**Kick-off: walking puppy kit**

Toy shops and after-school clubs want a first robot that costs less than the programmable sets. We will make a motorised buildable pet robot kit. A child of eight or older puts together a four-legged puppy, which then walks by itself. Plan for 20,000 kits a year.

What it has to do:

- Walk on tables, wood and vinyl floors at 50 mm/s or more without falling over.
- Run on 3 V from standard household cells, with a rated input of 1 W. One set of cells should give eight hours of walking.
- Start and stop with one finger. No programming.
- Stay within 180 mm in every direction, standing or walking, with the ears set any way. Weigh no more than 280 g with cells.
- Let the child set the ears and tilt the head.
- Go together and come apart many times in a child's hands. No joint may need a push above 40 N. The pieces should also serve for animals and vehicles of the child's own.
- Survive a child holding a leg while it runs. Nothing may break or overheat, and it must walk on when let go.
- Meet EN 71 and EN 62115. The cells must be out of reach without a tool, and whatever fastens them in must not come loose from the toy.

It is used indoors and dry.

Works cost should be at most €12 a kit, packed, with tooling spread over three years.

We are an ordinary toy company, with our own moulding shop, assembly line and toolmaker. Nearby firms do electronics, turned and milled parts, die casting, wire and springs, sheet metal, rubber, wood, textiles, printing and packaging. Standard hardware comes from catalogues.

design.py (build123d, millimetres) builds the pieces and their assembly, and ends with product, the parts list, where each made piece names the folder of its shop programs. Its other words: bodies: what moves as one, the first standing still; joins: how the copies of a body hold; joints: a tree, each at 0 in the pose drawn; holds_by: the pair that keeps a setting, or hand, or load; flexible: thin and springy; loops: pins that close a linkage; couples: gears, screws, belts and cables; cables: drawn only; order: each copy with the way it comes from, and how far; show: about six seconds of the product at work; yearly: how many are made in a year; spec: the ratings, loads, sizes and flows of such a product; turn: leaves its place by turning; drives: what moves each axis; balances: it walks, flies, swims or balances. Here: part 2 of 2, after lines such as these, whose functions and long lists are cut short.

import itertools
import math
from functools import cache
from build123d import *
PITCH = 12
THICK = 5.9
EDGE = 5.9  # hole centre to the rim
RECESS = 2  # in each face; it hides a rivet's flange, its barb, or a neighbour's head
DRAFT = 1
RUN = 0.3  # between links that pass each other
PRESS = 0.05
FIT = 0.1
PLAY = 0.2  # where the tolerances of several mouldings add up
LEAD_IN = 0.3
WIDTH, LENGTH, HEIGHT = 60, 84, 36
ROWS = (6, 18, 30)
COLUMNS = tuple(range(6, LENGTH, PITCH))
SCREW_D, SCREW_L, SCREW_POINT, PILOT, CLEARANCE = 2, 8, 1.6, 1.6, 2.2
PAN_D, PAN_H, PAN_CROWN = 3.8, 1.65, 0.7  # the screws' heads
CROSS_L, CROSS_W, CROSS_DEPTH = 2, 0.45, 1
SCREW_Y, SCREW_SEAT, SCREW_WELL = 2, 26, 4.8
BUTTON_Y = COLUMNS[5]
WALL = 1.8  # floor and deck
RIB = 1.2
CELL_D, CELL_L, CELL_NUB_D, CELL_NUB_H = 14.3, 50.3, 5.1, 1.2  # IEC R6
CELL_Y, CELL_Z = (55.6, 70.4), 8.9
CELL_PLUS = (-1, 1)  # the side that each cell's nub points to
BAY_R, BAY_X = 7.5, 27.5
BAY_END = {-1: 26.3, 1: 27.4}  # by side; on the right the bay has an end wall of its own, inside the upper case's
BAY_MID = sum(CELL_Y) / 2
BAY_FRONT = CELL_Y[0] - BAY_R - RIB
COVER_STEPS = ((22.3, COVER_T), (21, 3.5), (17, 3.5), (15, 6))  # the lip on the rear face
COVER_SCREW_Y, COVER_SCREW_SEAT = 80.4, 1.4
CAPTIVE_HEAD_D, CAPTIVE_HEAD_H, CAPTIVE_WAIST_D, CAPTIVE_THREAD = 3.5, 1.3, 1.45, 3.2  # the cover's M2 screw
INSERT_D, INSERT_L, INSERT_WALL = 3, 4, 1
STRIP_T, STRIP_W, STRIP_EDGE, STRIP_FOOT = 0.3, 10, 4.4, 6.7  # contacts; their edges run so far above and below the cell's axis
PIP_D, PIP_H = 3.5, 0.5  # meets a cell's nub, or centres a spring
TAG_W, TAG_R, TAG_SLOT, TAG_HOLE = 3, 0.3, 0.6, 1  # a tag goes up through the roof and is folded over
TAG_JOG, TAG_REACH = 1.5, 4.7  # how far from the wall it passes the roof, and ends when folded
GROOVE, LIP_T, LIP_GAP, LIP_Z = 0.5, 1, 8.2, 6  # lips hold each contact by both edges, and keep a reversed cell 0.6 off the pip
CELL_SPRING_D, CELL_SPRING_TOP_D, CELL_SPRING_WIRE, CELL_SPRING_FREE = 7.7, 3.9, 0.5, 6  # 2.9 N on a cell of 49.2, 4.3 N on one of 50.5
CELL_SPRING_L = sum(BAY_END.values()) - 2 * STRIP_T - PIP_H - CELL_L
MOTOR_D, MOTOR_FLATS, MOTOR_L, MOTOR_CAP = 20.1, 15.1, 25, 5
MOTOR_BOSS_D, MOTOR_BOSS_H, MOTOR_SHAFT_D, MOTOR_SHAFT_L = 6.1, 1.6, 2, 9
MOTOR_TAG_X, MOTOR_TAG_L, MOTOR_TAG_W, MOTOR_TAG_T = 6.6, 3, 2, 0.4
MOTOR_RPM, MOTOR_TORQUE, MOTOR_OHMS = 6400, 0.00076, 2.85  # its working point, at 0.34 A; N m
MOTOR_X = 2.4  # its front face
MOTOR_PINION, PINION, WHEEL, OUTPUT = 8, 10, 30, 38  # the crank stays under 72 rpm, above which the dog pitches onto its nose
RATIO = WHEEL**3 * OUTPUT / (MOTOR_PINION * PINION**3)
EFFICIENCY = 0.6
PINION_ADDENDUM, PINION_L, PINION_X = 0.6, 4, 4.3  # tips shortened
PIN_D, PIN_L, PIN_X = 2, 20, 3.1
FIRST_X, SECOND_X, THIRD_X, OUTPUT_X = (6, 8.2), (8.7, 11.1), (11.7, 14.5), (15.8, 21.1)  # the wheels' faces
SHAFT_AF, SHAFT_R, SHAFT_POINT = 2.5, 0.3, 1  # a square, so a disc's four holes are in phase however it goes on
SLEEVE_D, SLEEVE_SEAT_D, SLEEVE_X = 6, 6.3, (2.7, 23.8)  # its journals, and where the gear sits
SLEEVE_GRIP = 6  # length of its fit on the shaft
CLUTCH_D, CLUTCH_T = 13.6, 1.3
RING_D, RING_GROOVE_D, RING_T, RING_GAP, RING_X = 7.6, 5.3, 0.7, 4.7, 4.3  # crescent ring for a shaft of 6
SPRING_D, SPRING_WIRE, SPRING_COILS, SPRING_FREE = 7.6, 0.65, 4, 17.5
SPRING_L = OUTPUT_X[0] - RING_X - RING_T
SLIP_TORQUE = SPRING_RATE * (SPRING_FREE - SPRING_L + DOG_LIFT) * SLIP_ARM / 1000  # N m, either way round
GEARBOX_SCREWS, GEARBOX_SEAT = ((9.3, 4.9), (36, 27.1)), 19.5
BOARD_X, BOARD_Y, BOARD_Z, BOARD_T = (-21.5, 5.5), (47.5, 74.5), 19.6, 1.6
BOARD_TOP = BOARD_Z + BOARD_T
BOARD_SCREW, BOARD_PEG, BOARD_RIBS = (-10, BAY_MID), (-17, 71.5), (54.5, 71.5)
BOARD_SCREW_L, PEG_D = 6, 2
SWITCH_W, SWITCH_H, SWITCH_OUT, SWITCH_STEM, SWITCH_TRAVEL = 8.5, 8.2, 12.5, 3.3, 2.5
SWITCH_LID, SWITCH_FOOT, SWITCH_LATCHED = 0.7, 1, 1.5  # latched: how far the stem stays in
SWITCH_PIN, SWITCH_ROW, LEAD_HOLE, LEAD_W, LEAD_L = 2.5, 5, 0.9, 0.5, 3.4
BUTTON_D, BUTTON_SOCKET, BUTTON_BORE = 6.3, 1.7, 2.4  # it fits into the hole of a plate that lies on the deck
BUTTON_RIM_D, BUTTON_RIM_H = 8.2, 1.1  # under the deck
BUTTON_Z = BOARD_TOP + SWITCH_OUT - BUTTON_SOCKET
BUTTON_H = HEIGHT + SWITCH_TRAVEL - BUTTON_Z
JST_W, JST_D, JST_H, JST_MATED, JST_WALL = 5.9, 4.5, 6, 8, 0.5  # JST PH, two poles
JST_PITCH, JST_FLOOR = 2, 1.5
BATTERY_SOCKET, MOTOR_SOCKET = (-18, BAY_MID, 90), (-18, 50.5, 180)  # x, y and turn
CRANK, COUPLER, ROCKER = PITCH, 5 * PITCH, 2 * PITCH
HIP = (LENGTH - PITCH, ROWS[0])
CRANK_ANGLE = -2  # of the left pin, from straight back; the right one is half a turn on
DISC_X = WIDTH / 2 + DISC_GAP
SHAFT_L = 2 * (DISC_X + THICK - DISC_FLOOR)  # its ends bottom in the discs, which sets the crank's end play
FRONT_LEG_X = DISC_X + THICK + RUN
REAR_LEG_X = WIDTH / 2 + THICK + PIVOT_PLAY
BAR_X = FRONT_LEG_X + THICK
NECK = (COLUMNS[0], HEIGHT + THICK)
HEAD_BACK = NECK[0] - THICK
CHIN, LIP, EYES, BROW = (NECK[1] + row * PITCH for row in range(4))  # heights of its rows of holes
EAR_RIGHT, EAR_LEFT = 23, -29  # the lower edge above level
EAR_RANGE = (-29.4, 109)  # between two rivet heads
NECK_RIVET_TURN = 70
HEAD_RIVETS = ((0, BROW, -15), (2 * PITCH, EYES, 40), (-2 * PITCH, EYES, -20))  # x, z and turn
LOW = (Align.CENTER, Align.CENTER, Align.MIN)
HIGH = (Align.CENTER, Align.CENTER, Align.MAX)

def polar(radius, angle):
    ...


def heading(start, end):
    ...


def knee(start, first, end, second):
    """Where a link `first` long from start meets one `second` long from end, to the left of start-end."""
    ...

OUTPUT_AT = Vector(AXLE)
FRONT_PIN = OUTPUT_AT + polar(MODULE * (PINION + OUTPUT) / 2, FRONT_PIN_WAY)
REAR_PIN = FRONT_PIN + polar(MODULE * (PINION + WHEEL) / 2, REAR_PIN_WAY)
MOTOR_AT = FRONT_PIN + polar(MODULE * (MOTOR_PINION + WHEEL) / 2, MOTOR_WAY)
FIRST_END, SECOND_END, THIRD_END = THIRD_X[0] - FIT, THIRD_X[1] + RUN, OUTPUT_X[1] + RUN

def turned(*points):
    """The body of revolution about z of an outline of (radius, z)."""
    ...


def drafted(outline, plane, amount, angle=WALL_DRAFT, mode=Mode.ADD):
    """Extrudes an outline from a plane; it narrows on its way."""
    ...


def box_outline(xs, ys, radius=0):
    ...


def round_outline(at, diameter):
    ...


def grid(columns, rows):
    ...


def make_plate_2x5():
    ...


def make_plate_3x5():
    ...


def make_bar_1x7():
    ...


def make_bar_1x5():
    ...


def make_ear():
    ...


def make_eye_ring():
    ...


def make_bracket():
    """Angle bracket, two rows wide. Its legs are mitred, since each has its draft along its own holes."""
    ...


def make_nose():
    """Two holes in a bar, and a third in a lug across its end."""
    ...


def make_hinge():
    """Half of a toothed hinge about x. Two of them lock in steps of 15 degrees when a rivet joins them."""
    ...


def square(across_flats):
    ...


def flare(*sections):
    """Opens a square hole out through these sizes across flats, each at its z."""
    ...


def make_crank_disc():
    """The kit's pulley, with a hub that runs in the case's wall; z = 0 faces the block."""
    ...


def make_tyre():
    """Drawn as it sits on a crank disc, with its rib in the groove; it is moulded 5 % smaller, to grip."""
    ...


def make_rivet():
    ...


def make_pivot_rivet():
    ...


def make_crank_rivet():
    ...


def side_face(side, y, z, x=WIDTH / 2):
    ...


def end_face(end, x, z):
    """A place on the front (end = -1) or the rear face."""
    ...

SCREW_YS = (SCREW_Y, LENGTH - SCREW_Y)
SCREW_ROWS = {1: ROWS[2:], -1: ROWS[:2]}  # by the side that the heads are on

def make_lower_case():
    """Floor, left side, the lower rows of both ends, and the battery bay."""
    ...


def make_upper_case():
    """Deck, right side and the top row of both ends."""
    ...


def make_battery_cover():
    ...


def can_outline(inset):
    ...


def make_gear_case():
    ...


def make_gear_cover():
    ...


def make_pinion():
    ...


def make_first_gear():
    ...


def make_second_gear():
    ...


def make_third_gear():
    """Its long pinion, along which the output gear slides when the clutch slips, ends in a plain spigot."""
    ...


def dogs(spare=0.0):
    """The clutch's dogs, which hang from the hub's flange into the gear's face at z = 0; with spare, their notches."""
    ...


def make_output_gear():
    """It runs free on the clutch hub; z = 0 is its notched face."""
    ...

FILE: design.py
def make_clutch_hub():
    """Sleeve, ring groove and dog flange, about the same origin as the output gear."""
    start, groove, end = (x - OUTPUT_X[1] for x in (SLEEVE_X[0], RING_X + RING_T, SLEEVE_X[1]))
    r, neck, width, face = SLEEVE_D / 2, RING_GROOVE_D / 2, RING_T + PRESS, FIT + CLUTCH_T
    fit, relieved = SHAFT_AF + PRESS, end - SLEEVE_GRIP - start
    with BuildPart() as hub:
        add(turned((0, start), (r - LEAD_IN, start), (r, start + LEAD_IN), (r, groove - width), (neck, groove - width), (neck, groove), (r, groove),
                   (SLEEVE_SEAT_D / 2, FIT), (CLUTCH_D / 2, FIT), (CLUTCH_D / 2, face), (r, face), (r, end - LEAD_IN), (r - LEAD_IN, end), (0, end)))
        add(dogs())
        extrude(Pos(Z=start) * square(fit), end - start, mode=Mode.SUBTRACT)
        flare((fit, start + relieved), (fit + LEAD_IN, start))  # draft
        flare((fit, end - 2 * LEAD_IN), (fit + 2 * LEAD_IN, end))  # lead-in
    return hub.part


def make_clutch_spring():
    with BuildPart() as spring:
        Cylinder(SPRING_D / 2, SPRING_L, align=LOW)
        Hole(SPRING_D / 2 - SPRING_WIRE)
    return spring.part


SHAFT_CORNERS = math.sqrt(2) * (SHAFT_AF - 2 * SHAFT_R) + 2 * SHAFT_R
SHAFT_END_D = SHAFT_AF - FIT


def make_crank_shaft():
    end, r = SHAFT_L / 2, SHAFT_CORNERS / 2 + FIT
    with BuildPart() as shaft:
        extrude(square(SHAFT_AF), end, both=True)
        add(turned((0, -end), (SHAFT_END_D / 2, -end), (r, SHAFT_POINT - end), (r, end - SHAFT_POINT), (SHAFT_END_D / 2, end), (0, end)), mode=Mode.INTERSECT)
    return shaft.part


# ======================================================================= electrics
# A contact lies on the bay's end wall at x = 0, and z = 0 is the cells' axis.
STRIP_SHOULDER = BAY_R - FIT  # the top of a tag's jog, which stops under the roof
TAG_Z = BAY_R + RIB + PLAY  # the middle of a folded tag
TAG_BEND = TAG_R + STRIP_T / 2
TAG_TOP = TAG_Z + TAG_REACH - TAG_JOG - STRIP_T / 2 - TAG_BEND * (2 - math.pi / 2)  # before it is folded
FINGER_EDGE = [(TAG_W / 2, STRIP_EDGE + 1), (STRIP_W / 2, STRIP_EDGE)]  # half widths and heights, from the tag down
BRIDGE_FINGERS = [y - BAY_MID for y in CELL_Y]
BRIDGE_BAR = LIP_Z - RUN - CELL_Z  # the top of its crossbar, under the lips


def contact(fingers, folded):
    """A plate with a pip and a tag for each cell. Two are joined by a crossbar at their feet."""
    wall, stem = STRIP_T / 2, TAG_JOG + STRIP_T / 2
    tag = [(TAG_REACH, TAG_Z), (stem, TAG_Z)] if folded else [(stem, TAG_TOP)]
    pip = turned((0, 0), (PIP_D / 2 + PIP_H, 0), (PIP_D / 2, PIP_H), (0, PIP_H))
    with BuildPart() as strip:
        with BuildSketch(Plane.XZ):
            with BuildLine():
                FilletPolyline(*tag, (stem, STRIP_SHOULDER), (wall, STRIP_SHOULDER - TAG_JOG), (wall, -STRIP_FOOT), radius=TAG_BEND)
            trace(line_width=STRIP_T)
        extrude(amount=BAY_X, both=True)
        with BuildSketch(Plane.YZ):
            half = [(TAG_W / 2, TAG_TOP + 1), *FINGER_EDGE, (STRIP_W / 2, -STRIP_FOOT)]
            with Locations(*[(y, 0) for y in fingers]):
                Polygon(*[(-w, z) for w, z in half], *reversed(half), align=None)
            if len(fingers) > 1:
                add(box_outline(fingers, (-STRIP_FOOT, BRIDGE_BAR)))
        extrude(amount=2 * TAG_REACH, both=True, mode=Mode.INTERSECT)
        for x, mode in ((STRIP_T, Mode.ADD), (0, Mode.SUBTRACT)):
            with Locations(*[Pos(x, y) * Rot(Y=90) for y in fingers]):
                add(pip, mode=mode)
    return strip.part


def make_terminal(folded=True):
    end = Pos(TAG_REACH, 0, TAG_Z) if folded else Pos(TAG_JOG, 0, TAG_TOP) * Rot(Y=-90)
    with BuildPart() as terminal:
        add(contact([0], folded))
        with Locations(end * Pos(-TAG_HOLE)):  # for the lead
            Cylinder(TAG_HOLE / 2, 3 * STRIP_T, mode=Mode.SUBTRACT)
    return terminal.part


def make_bridge_contact(folded=True):
    return contact(BRIDGE_FINGERS, folded)


SWITCH_PINS = [(i * SWITCH_PIN, j * SWITCH_ROW / 2) for j in (-1, 1) for i in (-1, 0, 1)]


def on_board(x, y, turn=0):
    return Pos(x, y - BUTTON_Y) * Rot(Z=turn)


def make_board():
    """The bare board; its origin lies under the switch."""
    with BuildPart() as board:
        with Locations((0, -BUTTON_Y)):
            add(extrude(box_outline(BOARD_X, BOARD_Y, 1), BOARD_T, mode=Mode.PRIVATE))
        with Locations(on_board(*BOARD_SCREW), on_board(*BOARD_PEG)):
            Hole(CLEARANCE / 2)
        with Locations(*SWITCH_PINS, *[on_board(*at) * Pos(side * JST_PITCH / 2) for at in (BATTERY_SOCKET, MOTOR_SOCKET) for side in (-1, 1)]):
            Hole(LEAD_HOLE / 2)
    return board.part


def make_button():
    with BuildPart() as button:
        drafted(round_outline((0, 0), BUTTON_D), Plane.XY, BUTTON_H, DRAFT)
        fillet(button.edges().group_by(Axis.Z)[-1], 0.6)
        Cylinder(BUTTON_RIM_D / 2, BUTTON_RIM_H, align=LOW)
        Box(SWITCH_STEM - PRESS, SWITCH_STEM - PRESS, BUTTON_SOCKET, align=LOW, mode=Mode.SUBTRACT)
        drafted(round_outline((0, 0), BUTTON_BORE), Plane.XY, BUTTON_H - WALL, DRAFT, Mode.SUBTRACT)
    return button.part


# ======================================================================= bought parts
def make_motor():
    with BuildPart() as motor:
        extrude(can_outline(0), MOTOR_CAP - MOTOR_L)
        fillet(motor.faces().sort_by(Axis.Z)[-1].edges(), 0.9)
        extrude(Pos(Z=-MOTOR_L) * can_outline(FIT), MOTOR_CAP)  # brush cap
        Cylinder(MOTOR_BOSS_D / 2, MOTOR_BOSS_H, align=LOW)
        Cylinder(MOTOR_SHAFT_D / 2 + 0.02, 2 * MOTOR_BOSS_H + 2, mode=Mode.SUBTRACT)
        with Locations((0, 0, -MOTOR_L)):
            Cylinder(MOTOR_BOSS_D / 2, MOTOR_BOSS_H, align=HIGH)
            with GridLocations(2 * MOTOR_TAG_X, 1, 2, 1):
                Box(MOTOR_TAG_T, MOTOR_TAG_W, MOTOR_TAG_L, align=HIGH)
    return motor.part


def make_motor_shaft():
    inside = MOTOR_BOSS_H + 0.9
    with BuildPart() as shaft:
        with Locations((0, 0, -inside)):
            Cylinder(MOTOR_SHAFT_D / 2, MOTOR_SHAFT_L + inside, align=LOW)
        chamfer(shaft.edges().group_by(Axis.Z)[-1], 0.2)
    return shaft.part


def make_switch_body():
    neck = SWITCH_STEM + 2 * FIT
    with BuildPart() as body:
        Box(SWITCH_W, SWITCH_W, SWITCH_H, align=LOW)
        chamfer(body.edges().group_by(Axis.Z)[-1], LEAD_IN)
        with Locations((0, 0, SWITCH_H)):
            Box(neck, neck, SWITCH_LID, align=HIGH, mode=Mode.SUBTRACT)
        with Locations((0, 0, SWITCH_H - SWITCH_LID)):  # room for the stem's foot
            Box(neck + SWITCH_FOOT, neck + SWITCH_FOOT, SWITCH_TRAVEL + SWITCH_FOOT + FIT, align=HIGH, mode=Mode.SUBTRACT)
        with Locations(*SWITCH_PINS):
            Box(LEAD_W, LEAD_W, LEAD_L, align=HIGH)
    return body.part


def make_switch_stem():
    foot = SWITCH_H - SWITCH_LID - SWITCH_FOOT - FIT / 2
    with BuildPart() as stem:
        with Locations((0, 0, foot)):
            Box(SWITCH_STEM + SWITCH_FOOT, SWITCH_STEM + SWITCH_FOOT, SWITCH_FOOT, align=LOW)
            Box(SWITCH_STEM, SWITCH_STEM, SWITCH_OUT - foot, align=LOW)
        chamfer(stem.edges().group_by(Axis.Z)[-1], LEAD_IN)
    return stem.part


def plug_outline(tight=0.0):
    with BuildSketch() as outline:
        Rectangle(JST_W - 2 * JST_WALL + tight, JST_D - 2 * JST_WALL + tight)
        with Locations((0, JST_D / 2 - JST_WALL)):  # key
            Rectangle(1, 2 * JST_WALL)
    return outline.sketch


def make_plug_socket():
    with BuildPart() as header:
        Box(JST_W, JST_D, JST_H, align=LOW)
        extrude(Pos(Z=JST_FLOOR) * plug_outline(), JST_H, mode=Mode.SUBTRACT)
        with GridLocations(JST_PITCH, 1, 2, 1):
            Box(LEAD_W, LEAD_W, LEAD_L, align=HIGH)
    return header.part


def make_plug():
    with BuildPart() as plug:
        extrude(Pos(Z=JST_FLOOR) * plug_outline(PRESS / 2), JST_H - JST_FLOOR)
        with Locations((0, 0, JST_H)):
            Box(JST_W, JST_D, JST_MATED - JST_H, align=LOW)
    return plug.part


def make_cell():
    r, can = CELL_D / 2, CELL_L - CELL_NUB_H
    return turned((0, 0), (r - 0.4, 0), (r, 0.5), (r, can - 0.5), (r - 0.4, can), (CELL_NUB_D / 2, can), (CELL_NUB_D / 2, CELL_L), (0, CELL_L))


def make_cell_spring():
    """Conical, so that it presses flat; drawn as the shell of its coils at the fitted length."""
    foot, top = CELL_SPRING_D / 2, CELL_SPRING_TOP_D / 2
    return turned((foot - CELL_SPRING_WIRE, 0), (foot, 0), (top, CELL_SPRING_L), (top - CELL_SPRING_WIRE, CELL_SPRING_L))


def make_ring():
    with BuildPart() as ring:
        Cylinder(RING_D / 2, RING_T, align=LOW)
        Hole(RING_GROOVE_D / 2)
        Box(RING_D, RING_GAP, RING_T, align=(Align.MIN, Align.CENTER, Align.MIN), mode=Mode.SUBTRACT)
    return ring.part


def make_insert():
    with BuildPart() as insert:
        Cylinder(INSERT_D / 2, INSERT_L, align=HIGH)
        Hole(SCREW_D / 2)
    return insert.part


def make_gear_pin():
    with BuildPart() as pin:
        Cylinder(PIN_D / 2, PIN_L, align=LOW)
        chamfer(pin.edges().filter_by(GeomType.CIRCLE), 0.2)
    return pin.part


def pan_head_screw(shank, diameter, height):
    with BuildPart() as screw:
        add(turned(*shank, (diameter / 2, 0), (diameter / 2, height), (0, height)))
        fillet(screw.edges().group_by(Axis.Z)[-1], PAN_CROWN)
        with Locations((0, 0, height)):
            for turn in (0, 90):
                Box(CROSS_L, CROSS_W, CROSS_DEPTH, rotation=(0, 0, turn), align=HIGH, mode=Mode.SUBTRACT)
    return screw.part


def make_screw(length=SCREW_L):
    r = SCREW_D / 2
    return pan_head_screw([(0, -length), (r / 5, -length), (r, SCREW_POINT - length), (r, 0)], PAN_D, PAN_H)


def make_cover_screw():
    """Captive: blunt, with a short thread on a waisted shank."""
    r, waist, start = SCREW_D / 2, CAPTIVE_WAIST_D / 2, CAPTIVE_THREAD - SCREW_L
    return pan_head_screw([(0, -SCREW_L), (waist, -SCREW_L), (r, r - waist - SCREW_L), (r, start), (waist, start), (waist, 0)], CAPTIVE_HEAD_D, CAPTIVE_HEAD_H)


class Linkage:
    """One side's pins in the side view (y, z), and the angles of its links."""

    def __init__(self, side):
        self.side = side
        self.crank = CRANK_ANGLE + 90 * (1 - side)
        self.pin = OUTPUT_AT + polar(CRANK, self.crank)
        self.hip = Vector(HIP)
        self.top = knee(self.pin, COUPLER, self.hip, ROCKER)
        self.bar, self.rocker = heading(self.pin, self.top), heading(self.hip, self.top)
        self.ahead = self.pin - polar(PITCH, self.bar)
        self.front_leg = (self.pin + self.ahead) / 2 - polar(PITCH, self.bar + 90)
        self.rear_leg = self.hip + polar(PITCH / 2, self.rocker - 90)

    def lowest(self):
        legs = ((self.front_leg, self.bar + 90), (self.rear_leg, self.rocker))
        return min((at + Vector(hole).rotate(Axis.Z, angle)).Y for at, angle in legs for hole in grid(5, 2)) - EDGE


LEFT, RIGHT = SIDES = Linkage(1), Linkage(-1)
BELLY = -min(link.lowest() for link in SIDES)  # the block's underside above the floor
BLOCK = Pos(Z=BELLY)


def point(x, y, z):
    return [x, y, z + BELLY]


def across(x, at, angle=0, side=1):
    """A piece whose z runs outward from x on that side, at a place in the side view, with its x turned up by angle."""
    return BLOCK * side_face(side, at.X, at.Y, x) * Rot(Z=side * angle)


def facing(x, layer, z, angle=0):
    """A piece on the head, so many plates ahead of its back, with its z to the front."""
    return BLOCK * Pos(x, HEAD_BACK - layer * THICK, z) * Rot(X=90) * Rot(Z=angle)


def seated(face, turn=0):
    """A rivet pushed into a hole; face lies on the plate, with its z outward."""
    return face * Pos(Z=-RECESS) * Rot(Z=turn)


def from_behind(x, layer, z, turn=0):
    return seated(facing(x, layer, z, turn) * Rot(X=180))


def meshed(at, count, angle, other, pinion=PINION):
    """The angle of the pinion at `other` whose teeth fall into those of the wheel at `at`."""
    line = heading(at, other)
    return line + 180 - (180 - count * (line - angle)) / pinion


def at_pin(at, end, angle):
    """A compound gear, with its pinion to the left."""
    return across(-end, at, angle, -1)


def in_bay(side, y, off):
    """A piece at a cell's axis, so far off that side's end wall, with its z toward the other end."""
    return across(off - BAY_END[side], Vector(y, CELL_Z), side=-side)


THIRD_ANGLE = meshed(OUTPUT_AT, OUTPUT, CRANK_ANGLE, FRONT_PIN)
SECOND_ANGLE = meshed(FRONT_PIN, WHEEL, THIRD_ANGLE, REAR_PIN)
FIRST_ANGLE = meshed(REAR_PIN, WHEEL, SECOND_ANGLE, FRONT_PIN)
PINION_ANGLE = meshed(FRONT_PIN, WHEEL, FIRST_ANGLE, MOTOR_AT, MOTOR_PINION)
SIDE_VIEW = across(0, Vector(0, 0))
MOTOR = across(MOTOR_X, MOTOR_AT)
CLUTCH = across(OUTPUT_X[1], OUTPUT_AT, CRANK_ANGLE)
BOARD = BLOCK * Pos(0, BUTTON_Y, BOARD_Z)
PARTS = BOARD * Pos(Z=BOARD_T)
MUZZLE_Y = HEAD_BACK - 4 * THICK

if __name__ == "__main__":
    plate_2x5, plate_3x5, bar, bracket, hinge = make_plate_2x5(), make_plate_3x5(), make_bar_1x7(), make_bracket(), make_hinge()
    ear, eye_ring, disc, terminal, cell_spring = make_ear(), make_eye_ring(), make_crank_disc(), make_terminal(), make_cell_spring()
    fixed_rivet, pivot_rivet, crank_rivet, tyre = make_rivet(), make_pivot_rivet(), make_crank_rivet(), make_tyre()
    screw, pin, cell, header, plug = make_screw(), make_gear_pin(), make_cell(), make_plug_socket(), make_plug()
    assembly = Compound(children=[
        BLOCK * make_lower_case(),  # Lower case-1
        BLOCK * make_upper_case(),  # Upper case-1
        *[BLOCK * side_face(side, y, z, SCREW_SEAT) * screw for side in (1, -1) for y in SCREW_YS for z in SCREW_ROWS[side]],  # Screw
        BLOCK * make_battery_cover(),  # Battery cover-1
        BLOCK * Pos(0, COVER_SCREW_Y, COVER_SCREW_SEAT) * Rot(X=180) * make_cover_screw(),  # Cover screw-1
        BLOCK * Pos(0, COVER_SCREW_Y, COVER_STEPS[-1][1] + FIT) * Rot(X=180) * make_insert(),  # Insert-1
        *[in_bay(-plus, y, STRIP_T + CELL_SPRING_L) * cell for y, plus in zip(CELL_Y, CELL_PLUS)],  # Cell
        *[in_bay(-plus, y, STRIP_T) * cell_spring for y, plus in zip(CELL_Y, CELL_PLUS)],  # Cell spring
        *[BLOCK * Pos(-BAY_END[-1], y, CELL_Z) * terminal for y in CELL_Y],  # Terminal
        BLOCK * Pos(BAY_END[1], BAY_MID, CELL_Z) * Rot(Z=180) * make_bridge_contact(),  # Bridge contact-1
        BOARD * make_board(),  # Board-1
        BLOCK * Pos(*BOARD_SCREW, BOARD_TOP) * make_screw(BOARD_SCREW_L),  # Board screw-1
        PARTS * make_switch_body(),  # Switch body-1
        PARTS * make_switch_stem(),  # Switch stem-1
        BLOCK * Pos(0, BUTTON_Y, BUTTON_Z) * make_button(),  # Button-1
        *[PARTS * on_board(*at) * header for at in (BATTERY_SOCKET, MOTOR_SOCKET)],  # Plug socket
        *[PARTS * on_board(*at) * plug for at in (BATTERY_SOCKET, MOTOR_SOCKET)],  # Plug
        SIDE_VIEW * make_gear_case(),  # Gear case-1
        SIDE_VIEW * make_gear_cover(),  # Gear cover-1
        *[across(GEARBOX_SEAT, Vector(at)) * screw for at in GEARBOX_SCREWS],  # Screw
        *[across(PIN_X, at) * pin for at in (FRONT_PIN, REAR_PIN)],  # Gear pin
        MOTOR * make_motor(),  # Motor-1
        MOTOR * make_motor_shaft(),  # Motor shaft-1
        across(PINION_X, MOTOR_AT, PINION_ANGLE) * make_pinion(),  # Pinion-1
        at_pin(FRONT_PIN, FIRST_END, FIRST_ANGLE) * make_first_gear(),  # First gear-1
        at_pin(REAR_PIN, SECOND_END, SECOND_ANGLE) * make_second_gear(),  # Second gear-1
        at_pin(FRONT_PIN, THIRD_END, THIRD_ANGLE) * make_third_gear(),  # Third gear-1
        CLUTCH * make_output_gear(),  # Output gear-1
        CLUTCH * make_clutch_hub(),  # Clutch hub-1
        across(RING_X + RING_T, OUTPUT_AT) * make_clutch_spring(),  # Clutch spring-1
        across(RING_X, OUTPUT_AT) * make_ring(),  # Clutch ring-1
        across(0, OUTPUT_AT, CRANK_ANGLE) * make_crank_shaft(),  # Crank shaft-1
        *[across(DISC_X, OUTPUT_AT, k.crank, k.side) * disc for k in SIDES],  # Crank disc
        *[across(DISC_X, OUTPUT_AT, k.crank, k.side) * tyre for k in SIDES],  # Tyre
        *[across(FRONT_LEG_X, k.front_leg, k.bar + 90, k.side) * plate_2x5 for k in SIDES],  # Leg
        *[across(REAR_LEG_X, k.rear_leg, k.rocker, k.side) * plate_2x5 for k in SIDES],  # Leg
        *[across(BAR_X, (k.ahead + k.top) / 2, k.bar, k.side) * bar for k in SIDES],  # Link bar
        *[seated(across(BAR_X + THICK, k.ahead, k.bar, k.side)) * fixed_rivet for k in SIDES],  # Black rivet
        *[seated(across(BAR_X + THICK, k.pin, k.crank, k.side)) * crank_rivet for k in SIDES],  # Crank rivet
        *[seated(across(REAR_LEG_X + THICK, k.hip, 0, k.side)) * pivot_rivet for k in SIDES],  # Pivot rivet
        *[seated(across(BAR_X + THICK, k.top, k.rocker, k.side)) * pivot_rivet for k in SIDES],  # Pivot rivet
        *[BLOCK * Pos(side * WIDTH / 2, LENGTH, PITCH) * turn * bracket for side, turn in ((1, Rot(X=180)), (-1, Rot(Z=180)))],  # Hip bracket
        *[seated(BLOCK * end_face(1, side * PITCH, ROWS[1]) * Pos(Z=THICK)) * fixed_rivet for side in (1, -1)],  # Black rivet
        BLOCK * end_face(1, 0, ROWS[2]) * Rot(Z=90) * make_bar_1x5(),  # Tail-1
        *[seated(BLOCK * end_face(1, 0, z) * Pos(Z=THICK)) * fixed_rivet for z in ROWS[1:]],  # Yellow rivet
        BLOCK * Pos(0, *NECK) * hinge,  # Neck hinge-1
        BLOCK * Pos(0, *NECK) * Rot(X=-90) * Rot(Z=180) * hinge,  # Neck hinge-2
        *[seated(BLOCK * Pos(0, y, NECK[1])) * fixed_rivet for y in COLUMNS[1:3]],  # Yellow rivet
        seated(across(THICK, Vector(NECK))) * fixed_rivet,  # Yellow rivet-5
        *[from_behind(0, -1, z, NECK_RIVET_TURN) * fixed_rivet for z in (LIP, EYES)],  # Yellow rivet
        facing(0, 1, EYES) * Rot(X=180) * plate_3x5,  # Head plate-1
        facing(0, 1, EYES) * plate_3x5,  # Head plate-2

        *[from_behind(x, 0, z, turn) * fixed_rivet for x, z, turn in HEAD_RIVETS],  # Yellow rivet
        *[facing(0, layer, (CHIN + LIP) / 2) * plate_2x5 for layer in (2, 3)],  # Muzzle plate
        *[seated(facing(side * 2 * PITCH, 3, LIP)) * fixed_rivet for side in (1, -1)],  # White rivet
        *[seated(facing(side * PITCH, 4, LIP)) * fixed_rivet for side in (1, -1)],  # White rivet
        *[BLOCK * Pos(side * WIDTH / 2, MUZZLE_Y, (CHIN + LIP) / 2) * Rot(Y=90 - 90 * side) * bracket for side in (1, -1)],  # Cheek
        *[seated(facing(side * 2 * PITCH, 5, CHIN)) * fixed_rivet for side in (1, -1)],  # White rivet
        facing(0, 4, CHIN - PITCH) * make_nose(),  # Nose-1
        *[seated(facing(0, 5, z)) * fixed_rivet for z in (CHIN, LIP)],  # Black rivet
        *[facing(side * PITCH, 2, EYES) * eye_ring for side in (1, -1)],  # Eye ring
        *[seated(facing(side * PITCH, 3, EYES)) * fixed_rivet for side in (1, -1)],  # Black rivet
        facing(2 * PITCH, -1, BROW, EAR_LEFT + 90) * Pos(Y=-2 * PITCH) * ear,  # Ear-1
        facing(-2 * PITCH, -1, BROW, -EAR_RIGHT) * Pos(X=-2 * PITCH) * ear,  # Ear-2
        *[seated(facing(side * 2 * PITCH, 1, BROW)) * fixed_rivet for side in (1, -1)],  # Black rivet
    ])


def copies(name, *numbers):
    return [f"{name}-{n}" for n in numbers]


def made(folder, material, finish, **more):
    return {"folder": folder, "material": material, "finish": finish, **more}


def pivot(name, on, at, x=0, **more):
    return {"name": name, "type": "hinge", "on": on, "moves": name, "at": point(x, at.X, at.Y), "axis": [1, 0, 0], **more}


def put(what, way, travel=20):
    return {"put": what if isinstance(what, list) else [what], "from": way, "travel": travel}


def lead(colour, *way):
    return {"d": 1, "finish": f"{colour} plastic", "through": [["frame", point(*at), list(toward)] for at, toward in way]}


YELLOW, BLACK, WHITE, GREY, NATURAL = "#ffb81e plastic", "#17171b plastic", "#f7f7f7 plastic", "#c2c6c6 plastic", "#f0eee6 plastic"
POM, STRIP_STEEL = "acetal (POM)", "steel DC01"
UP, DOWN, FRONT, REAR, TO_LEFT, TO_RIGHT = [0, 0, 1], [0, 0, -1], [0, -1, 0], [0, 1, 0], [1, 0, 0], [-1, 0, 0]
MOTOR_NAME = "small brushed DC motor 130, 3 V, 8700 rpm, 0.34 A, knurled shaft"
SWITCH_NAME = "PCB latching push switch 8.5 x 8.5, self-locking, 0.5 A"
PLUG_TOP, LEAD_TOP = BOARD_TOP + JST_MATED, HEIGHT - WALL - 1
LEAD_X = TAG_REACH - TAG_HOLE - BAY_END[-1]
MOTOR_LEAD_X = MOTOR_X - MOTOR_L - 1.1  # between the brush cap and the rivets' tips

product = {
    "name": "Walking puppy",
    "yearly": 20000,
    "pieces": {
        "Lower case": made("lower_case", "ABS", YELLOW),
        "Upper case": made("upper_case", "ABS", YELLOW),
        "Battery cover": made("battery_cover", "ABS", YELLOW),
        "Gear case": made("gear_case", "ABS", YELLOW),
        "Gear cover": made("gear_cover", "ABS", YELLOW),
        "Button": made("button", "ABS", GREY),
        "Pinion": made("pinion", "PA6", NATURAL),
        "First gear": made("first_gear", POM, NATURAL),
        "Second gear": made("second_gear", "PA6", NATURAL),
        "Third gear": made("third_gear", POM, NATURAL),
        "Output gear": made("output_gear", "PA6", NATURAL),
        "Clutch hub": made("clutch_hub", POM, NATURAL),
        "Clutch spring": made("clutch_spring", "spring steel", "steel"),
        "Crank shaft": made("crank_shaft", "free-cutting steel 11SMnPb30", "zinc steel"),
        "Terminal": made("terminal", STRIP_STEEL, "nickel", set=True),
        "Bridge contact": made("bridge_contact", STRIP_STEEL, "nickel", set=True),
        "Board": made("board", "FR4", "green"),
        "Crank disc": made("crank_disc", POM, BLACK),
        "Tyre": made("tyre", "EPDM rubber", BLACK, flexible=True),
        "Leg": made("plate_2x5", "ABS", BLACK),
        "Muzzle plate": made("plate_2x5", "ABS", WHITE),
        "Head plate": made("plate_3x5", "ABS", YELLOW),
        "Link bar": made("bar_1x7", "ABS", BLACK),
        "Tail": made("bar_1x5", "ABS", YELLOW),
        "Ear": made("ear", "ABS", BLACK),
        "Hip bracket": made("bracket", "ABS", BLACK),
        "Cheek": made("bracket", "ABS", WHITE),
        "Nose": made("nose", "ABS", BLACK),
        "Eye ring": made("eye_ring", "ABS", WHITE),
        "Neck hinge": made("hinge", "ABS", YELLOW),
        # Of a rivet only the split shank is springy; its barbs are drawn free, 0.15 into the edge that they press on
        "Black rivet": made("rivet", POM, BLACK, flexible=True),
        "Yellow rivet": made("rivet", POM, YELLOW, flexible=True),
        "White rivet": made("rivet", POM, WHITE, flexible=True),
        "Pivot rivet": made("pivot_rivet", POM, BLACK, flexible=True),
        "Crank rivet": made("crank_rivet", POM, GREY, flexible=True),
        "Motor": {"bought": MOTOR_NAME, "material": "steel", "finish": "zinc steel", "grams": 16.7},
        "Motor shaft": {"bought": MOTOR_NAME, "material": "steel", "finish": "steel", "grams": 0.3},
        "Switch body": {"bought": SWITCH_NAME, "material": "pa66", "finish": "black plastic", "grams": 0.9},
        "Switch stem": {"bought": SWITCH_NAME, "material": "pom", "finish": "white plastic", "grams": 0.1},
        "Plug socket": {"bought": "JST PH board connector B2B-PH-K, 2 poles, 2 A", "material": "pa66", "finish": "white plastic", "grams": 0.15},
        "Plug": {"bought": "JST PH plug PHR-2, 2 poles, 2 A", "material": "pa66", "finish": "white plastic", "grams": 0.1},
        "Cell": {"bought": "CELL AA", "grams": 23},  # alkaline
        "Cell spring": {"bought": f"conical battery spring for AA, {CELL_SPRING_D} x {CELL_SPRING_FREE} free, wire {CELL_SPRING_WIRE}, 1.1 N/mm, nickel plated",
                        "material": "spring steel", "finish": "nickel", "grams": 0.12},
        "Clutch ring": {"bought": f"crescent retaining ring for a shaft of {SLEEVE_D}", "material": "spring steel", "finish": "blackened steel", "grams": 0.1, "flexible": True},
        "Insert": {"bought": f"INSERT M{SCREW_D}x{INSERT_L}"},
        "Cover screw": {"bought": f"captive pan head screw M{SCREW_D} x {SCREW_L}, cross recess, waisted shank", "material": "steel", "finish": "blackened steel", "grams": 0.2,
                        "threads": [{"male": True, "d": SCREW_D, "pitch": 0.4, "from": [0, 0, CAPTIVE_THREAD - SCREW_L], "to": [0, 0, -SCREW_L]}]},
        "Gear pin": {"bought": f"ISO2338 {PIN_D}x{PIN_L}"},
        "Screw": {"bought": f"TAPPING {SCREW_D}x{SCREW_L}", "finish": "blackened steel"},
        "Board screw": {"bought": f"TAPPING {SCREW_D}x{BOARD_SCREW_L}", "finish": "blackened steel"},
    },
    "bodies": {
        "frame": ["Lower case-1"],
        "crank": ["Crank shaft-1", "Clutch hub-1", "Output gear-1", "Clutch spring-1", "Clutch ring-1", *copies("Crank disc", 1, 2), *copies("Tyre", 1, 2), *copies("Crank rivet", 1, 2)],
        "third gear": ["Third gear-1"],
        "second gear": ["Second gear-1"],
        "first gear": ["First gear-1"],
        "rotor": ["Motor shaft-1", "Pinion-1"],
        "left front leg": ["Leg-1", "Link bar-1", "Black rivet-1"],
        "right front leg": ["Leg-2", "Link bar-2", "Black rivet-2"],
        "left rear leg": ["Leg-3", "Pivot rivet-3"],
        "right rear leg": ["Leg-4", "Pivot rivet-4"],
        "left ear": ["Ear-1"],
        "right ear": ["Ear-2"],
        "button": ["Switch stem-1", "Button-1"],
    },
    "joins": [
        *[[pin, "Gear case-1", "press"] for pin in copies("Gear pin", 1, 2)],
        ["Motor-1", "Gear case-1", "snap"],
        ["Clutch ring-1", "Clutch hub-1", "snap"],
        ["Insert-1", "Lower case-1", "press"],  # set hot
        ["Cell spring-1", "Bridge contact-1", "solder"],
        ["Cell spring-2", "Terminal-2", "solder"],
        ["Pinion-1", "Motor shaft-1", "press"],
        ["Button-1", "Switch stem-1", "press"],  # its rim keeps it in the block if the press lets go
        *[[part, "Board-1", "solder"] for part in ("Switch body-1", "Plug socket-1", "Plug socket-2")],
        *[[strip, "Lower case-1", "stake"] for strip in ("Terminal-1", "Terminal-2", "Bridge contact-1")],  # held in a T-slot, and by a tag folded over the roof
        *[join for n in (1, 2) for join in (
            [f"Plug-{n}", f"Plug socket-{n}", "press"],  # for the plug's friction lock and contacts
            [f"Crank disc-{n}", "Crank shaft-1", "press"],  # 10 mm of square carry the torque, and its knurled corners keep the disc on
            [f"Crank rivet-{n}", f"Crank disc-{n}", "snap"],
            [f"Tyre-{n}", f"Crank disc-{n}", "snap"],  # stretched on, with its rib in the groove
            [f"Black rivet-{n}", f"Leg-{n}", "snap"],
            [f"Pivot rivet-{n}", f"Hip bracket-{n}", "snap"],
            [f"Pivot rivet-{n + 2}", f"Leg-{n + 2}", "snap"],
            [f"Black rivet-{n + 2}", "Lower case-1", "snap"],
            [f"Black rivet-{n + 4}", "Muzzle plate-2", "snap"],
            [f"Black rivet-{n + 6}", "Head plate-2", "snap"],
            [f"White rivet-{n}", "Head plate-2", "snap"],
            [f"White rivet-{n + 2}", "Muzzle plate-1", "snap"],
            [f"White rivet-{n + 4}", "Muzzle plate-2", "snap"])],
        ["Yellow rivet-1", "Lower case-1", "snap"],
        *[[rivet_copy, "Upper case-1", "snap"] for rivet_copy in copies("Yellow rivet", 2, 3, 4)],
        ["Yellow rivet-5", "Neck hinge-2", "snap"],  # it locks the neck's teeth; to tilt the head it is taken out
        *[[rivet_copy, "Head plate-1", "snap"] for rivet_copy in copies("Yellow rivet", 6, 7)],
        *[[rivet_copy, "Head plate-2", "snap"] for rivet_copy in copies("Yellow rivet", 8, 9, 10)],
    ],
    "joints": [
        pivot("crank", "frame", OUTPUT_AT),
        pivot("third gear", "frame", FRONT_PIN, THIRD_X[1]),
        pivot("second gear", "frame", REAR_PIN, SECOND_X[1]),
        pivot("first gear", "frame", FRONT_PIN, FIRST_X[1]),
        pivot("rotor", "frame", MOTOR_AT, MOTOR_X),
        *[joint for name, k in (("left", LEFT), ("right", RIGHT)) for joint in (
            pivot(f"{name} front leg", "crank", k.pin, k.side * (FRONT_LEG_X + THICK / 2)),
            pivot(f"{name} rear leg", "frame", k.hip, k.side * (REAR_LEG_X + THICK / 2)))],
        *[{"name": f"{name} ear", "type": "hinge", "on": "frame", "moves": f"{name} ear", "at": point(side * 2 * PITCH, HEAD_BACK + THICK / 2, BROW),
           "axis": [0, -side, 0], "range": [end - angle for end in EAR_RANGE], "holds_by": [f"Ear-{n}", f"Black rivet-{n + 8}"]}
          for n, name, side, angle in ((1, "left", 1, EAR_LEFT), (2, "right", -1, EAR_RIGHT))],
        {"name": "button", "type": "slide", "on": "frame", "moves": "button", "at": point(0, BUTTON_Y, HEIGHT), "axis": DOWN,
         "range": [0, SWITCH_TRAVEL], "holds_by": ["Switch stem-1", "Switch body-1"]},
    ],
    "loops": [{"between": [f"{name} front leg", f"{name} rear leg"], "at": point(k.side * (BAR_X + THICK / 2), k.top.X, k.top.Y), "axis": [1, 0, 0]}
              for name, k in (("left", LEFT), ("right", RIGHT))],
    "couples": [
        {"follows": "third gear", "drive": "crank", "ratio": -OUTPUT / PINION, "between": ["Third gear-1", "Output gear-1"]},
        {"follows": "second gear", "drive": "third gear", "ratio": -WHEEL / PINION, "between": ["Second gear-1", "Third gear-1"]},
        {"follows": "first gear", "drive": "second gear", "ratio": -WHEEL / PINION, "between": ["First gear-1", "Second gear-1"]},
        {"follows": "rotor", "drive": "first gear", "ratio": -WHEEL / MOTOR_PINION, "between": ["Pinion-1", "First gear-1"]},
    ],
    "drives": [{"joint": "crank", "by": ["Motor-1", "Motor shaft-1"], "rated": round(MOTOR_TORQUE * RATIO * EFFICIENCY, 3),
                "peak": round(SLIP_TORQUE, 3), "speed": round(6 * MOTOR_RPM / RATIO)}],
    "balances": True,
    # One rail: 3 V from two AA cells in series. The motor (2.85 ohm, 3 mN m/A) takes 0.09 A free, 0.17 A walking, 0.34 A at its rated load and 1.05 A at the start.
    # A held leg slips the clutch at 0.42 A, and the motor runs on. Jammed gears draw at most 1.05 A, which doesn't trip the fuse (2.2 A).
    # Front terminal (+) > red lead > J1 > resettable fuse (1.1 A hold) > MOSFET > J2 > red lead > motor > black lead > J2 > J1 > black lead > rear terminal (-).
    # The latching switch works the MOSFET's gate, and is the only stop. There is no brake, encoder or sensor, and no lead crosses a joint.
    "cables": [
        *[lead(colour, ((BATTERY_SOCKET[0], BAY_MID + way * JST_PITCH / 2, PLUG_TOP), UP),
               (((BATTERY_SOCKET[0] + LEAD_X) / 2, BAY_MID + way * 4.2, LEAD_TOP), (-0.8, way, 0)),
               ((LEAD_X, y, PLUG_TOP - 1), DOWN),
               ((LEAD_X, y, CELL_Z + TAG_Z), DOWN)) for colour, way, y in zip(("red", "black"), (-1, 1), CELL_Y)],
        *[lead(colour, ((MOTOR_SOCKET[0] - way * JST_PITCH / 2, MOTOR_SOCKET[1], PLUG_TOP), UP),
               ((MOTOR_SOCKET[0] - 1.5 - way, MOTOR_SOCKET[1] - 4, LEAD_TOP), (-0.3, -1, 0)),
               ((MOTOR_LEAD_X + 1.5 - way, MOTOR_AT.X + way * MOTOR_TAG_X + 4.5, LEAD_TOP), (-0.3, -1, 0)),
               ((MOTOR_LEAD_X, MOTOR_AT.X + way * MOTOR_TAG_X, PLUG_TOP - 1), DOWN),
               ((MOTOR_LEAD_X, MOTOR_AT.X + way * MOTOR_TAG_X, MOTOR_AT.Y + MOTOR_TAG_W / 2), DOWN)) for colour, way in zip(("red", "black"), (-1, 1))],
    ],
    "order": [
        {"put": ["Lower case-1"]},
        put("Insert-1", DOWN),
        {"group": "bridge", "steps": [{"put": ["Bridge contact-1"]}, put("Cell spring-1", TO_RIGHT, 10)]},
        {"group": "minus terminal", "steps": [{"put": ["Terminal-2"]}, put("Cell spring-2", TO_LEFT, 10)]},
        put("@bridge", DOWN, 25),
        put("@minus terminal", DOWN, 25),
        put("Terminal-1", DOWN, 25),  # then the tags are folded and the leads soldered on
        {"group": "gearbox", "steps": [
            {"put": ["Gear case-1"]},
            put(copies("Gear pin", 1, 2), TO_LEFT, 25),
            put(["Motor-1", "Motor shaft-1"], TO_RIGHT, 40),
            put("Pinion-1", TO_LEFT),  # with the shaft's rear end on an anvil
            put("First gear-1", TO_LEFT),
            put("Second gear-1", TO_LEFT),
            put("Third gear-1", TO_LEFT),
            {"group": "clutch", "steps": [
                {"put": ["Clutch hub-1"]},
                put("Output gear-1", TO_RIGHT, 25),  # dogs and teeth are greased
                put("Clutch spring-1", TO_RIGHT),
                put("Clutch ring-1", FRONT, 10)]},
            put("@clutch", TO_LEFT, 30),
            put("Gear cover-1", TO_LEFT),
            put(copies("Screw", 7, 8), TO_LEFT)]},
        put("@gearbox", UP, 40),
        {"group": "switch board", "steps": [
            {"put": ["Board-1"]},
            put(["Switch body-1", "Switch stem-1"], UP, 10),
            put(copies("Plug socket", 1, 2), UP, 10),
            put("Button-1", UP, 10)]},
        put("@switch board", UP, 25),
        put("Board screw-1", UP, 25),
        put(copies("Plug", 1, 2), UP),
        put("Upper case-1", UP, 40),
        put(copies("Screw", 1, 2), TO_LEFT),
        put(copies("Screw", 3, 4, 5, 6), TO_RIGHT),
        {"group": "axle", "steps": [{"put": ["Crank shaft-1"]}, put("Crank disc-1", TO_LEFT, 15)]},
        put("@axle", TO_LEFT, 70),
        put("Crank disc-2", TO_RIGHT, 15),
        put("Tyre-1", TO_LEFT),
        put("Tyre-2", TO_RIGHT),
        put("Tail-1", REAR),
        put(copies("Yellow rivet", 1, 2), REAR),
        put(copies("Hip bracket", 1, 2), REAR, 35),
        put(copies("Black rivet", 3, 4), REAR),
        *[step for n, name, way in ((1, "left", TO_LEFT), (2, "right", TO_RIGHT)) for step in (
            put(f"Leg-{n + 2}", way),
            put(f"Pivot rivet-{n}", way),
            {"group": f"{name} foreleg", "steps": [{"put": [f"Leg-{n}"]}, put(f"Link bar-{n}", way), put(f"Black rivet-{n}", way)]},
            put(f"@{name} foreleg", way),
            put([f"Crank rivet-{n}", f"Pivot rivet-{n + 2}"], way, 25))],
        put("Neck hinge-1", UP),
        put(copies("Yellow rivet", 3, 4), UP),
        put("Neck hinge-2", TO_RIGHT),
        put("Yellow rivet-5", TO_LEFT),
        put("Head plate-1", FRONT),
        put(copies("Yellow rivet", 6, 7), REAR),
        put(copies("Ear", 1, 2), REAR),
        put(copies("Black rivet", 9, 10), FRONT),  # each snaps into its ear; the second head plate shuts its head in
        put("Head plate-2", FRONT),
        put(copies("Yellow rivet", 8, 9, 10), REAR),
        put("Muzzle plate-1", FRONT),
        put(copies("White rivet", 1, 2), FRONT),
        put("Muzzle plate-2", FRONT),
        put(copies("White rivet", 3, 4), FRONT),
        put(copies("Cheek", 1, 2), FRONT, 35),
        put(copies("White rivet", 5, 6), FRONT),
        put("Nose-1", FRONT),
        put(copies("Black rivet", 5, 6), FRONT),
        put(copies("Eye ring", 1, 2), FRONT),
        put(copies("Black rivet", 7, 8), FRONT, 30),
        put(copies("Cell", 1, 2), DOWN),
        {**put("Battery cover-1", [0, 1, -0.3], 10), "turn": {"at": point(0, BAY_FRONT + FIT, 0), "axis": TO_RIGHT, "angle": 17}},
        put("Cover screw-1", DOWN),  # it is wound through the cover's lip once, and then stays in the cover
    ],
    "show": [
        {"move": {"button": SWITCH_TRAVEL}, "seconds": 0.4},
        {"move": {"button": SWITCH_LATCHED}, "seconds": 0.2},
        {"move": {"crank": 1080}, "seconds": 3.8, "steady": True},
        {"move": {"button": SWITCH_TRAVEL}, "seconds": 0.2},
        {"move": {"button": 0}, "seconds": 0.2},
        {"move": {"left ear": 50, "right ear": -50}, "seconds": 0.8},  # by hand
    ],
    "spec": {"grams": 255, "volts": 3, "watts": 1},
}
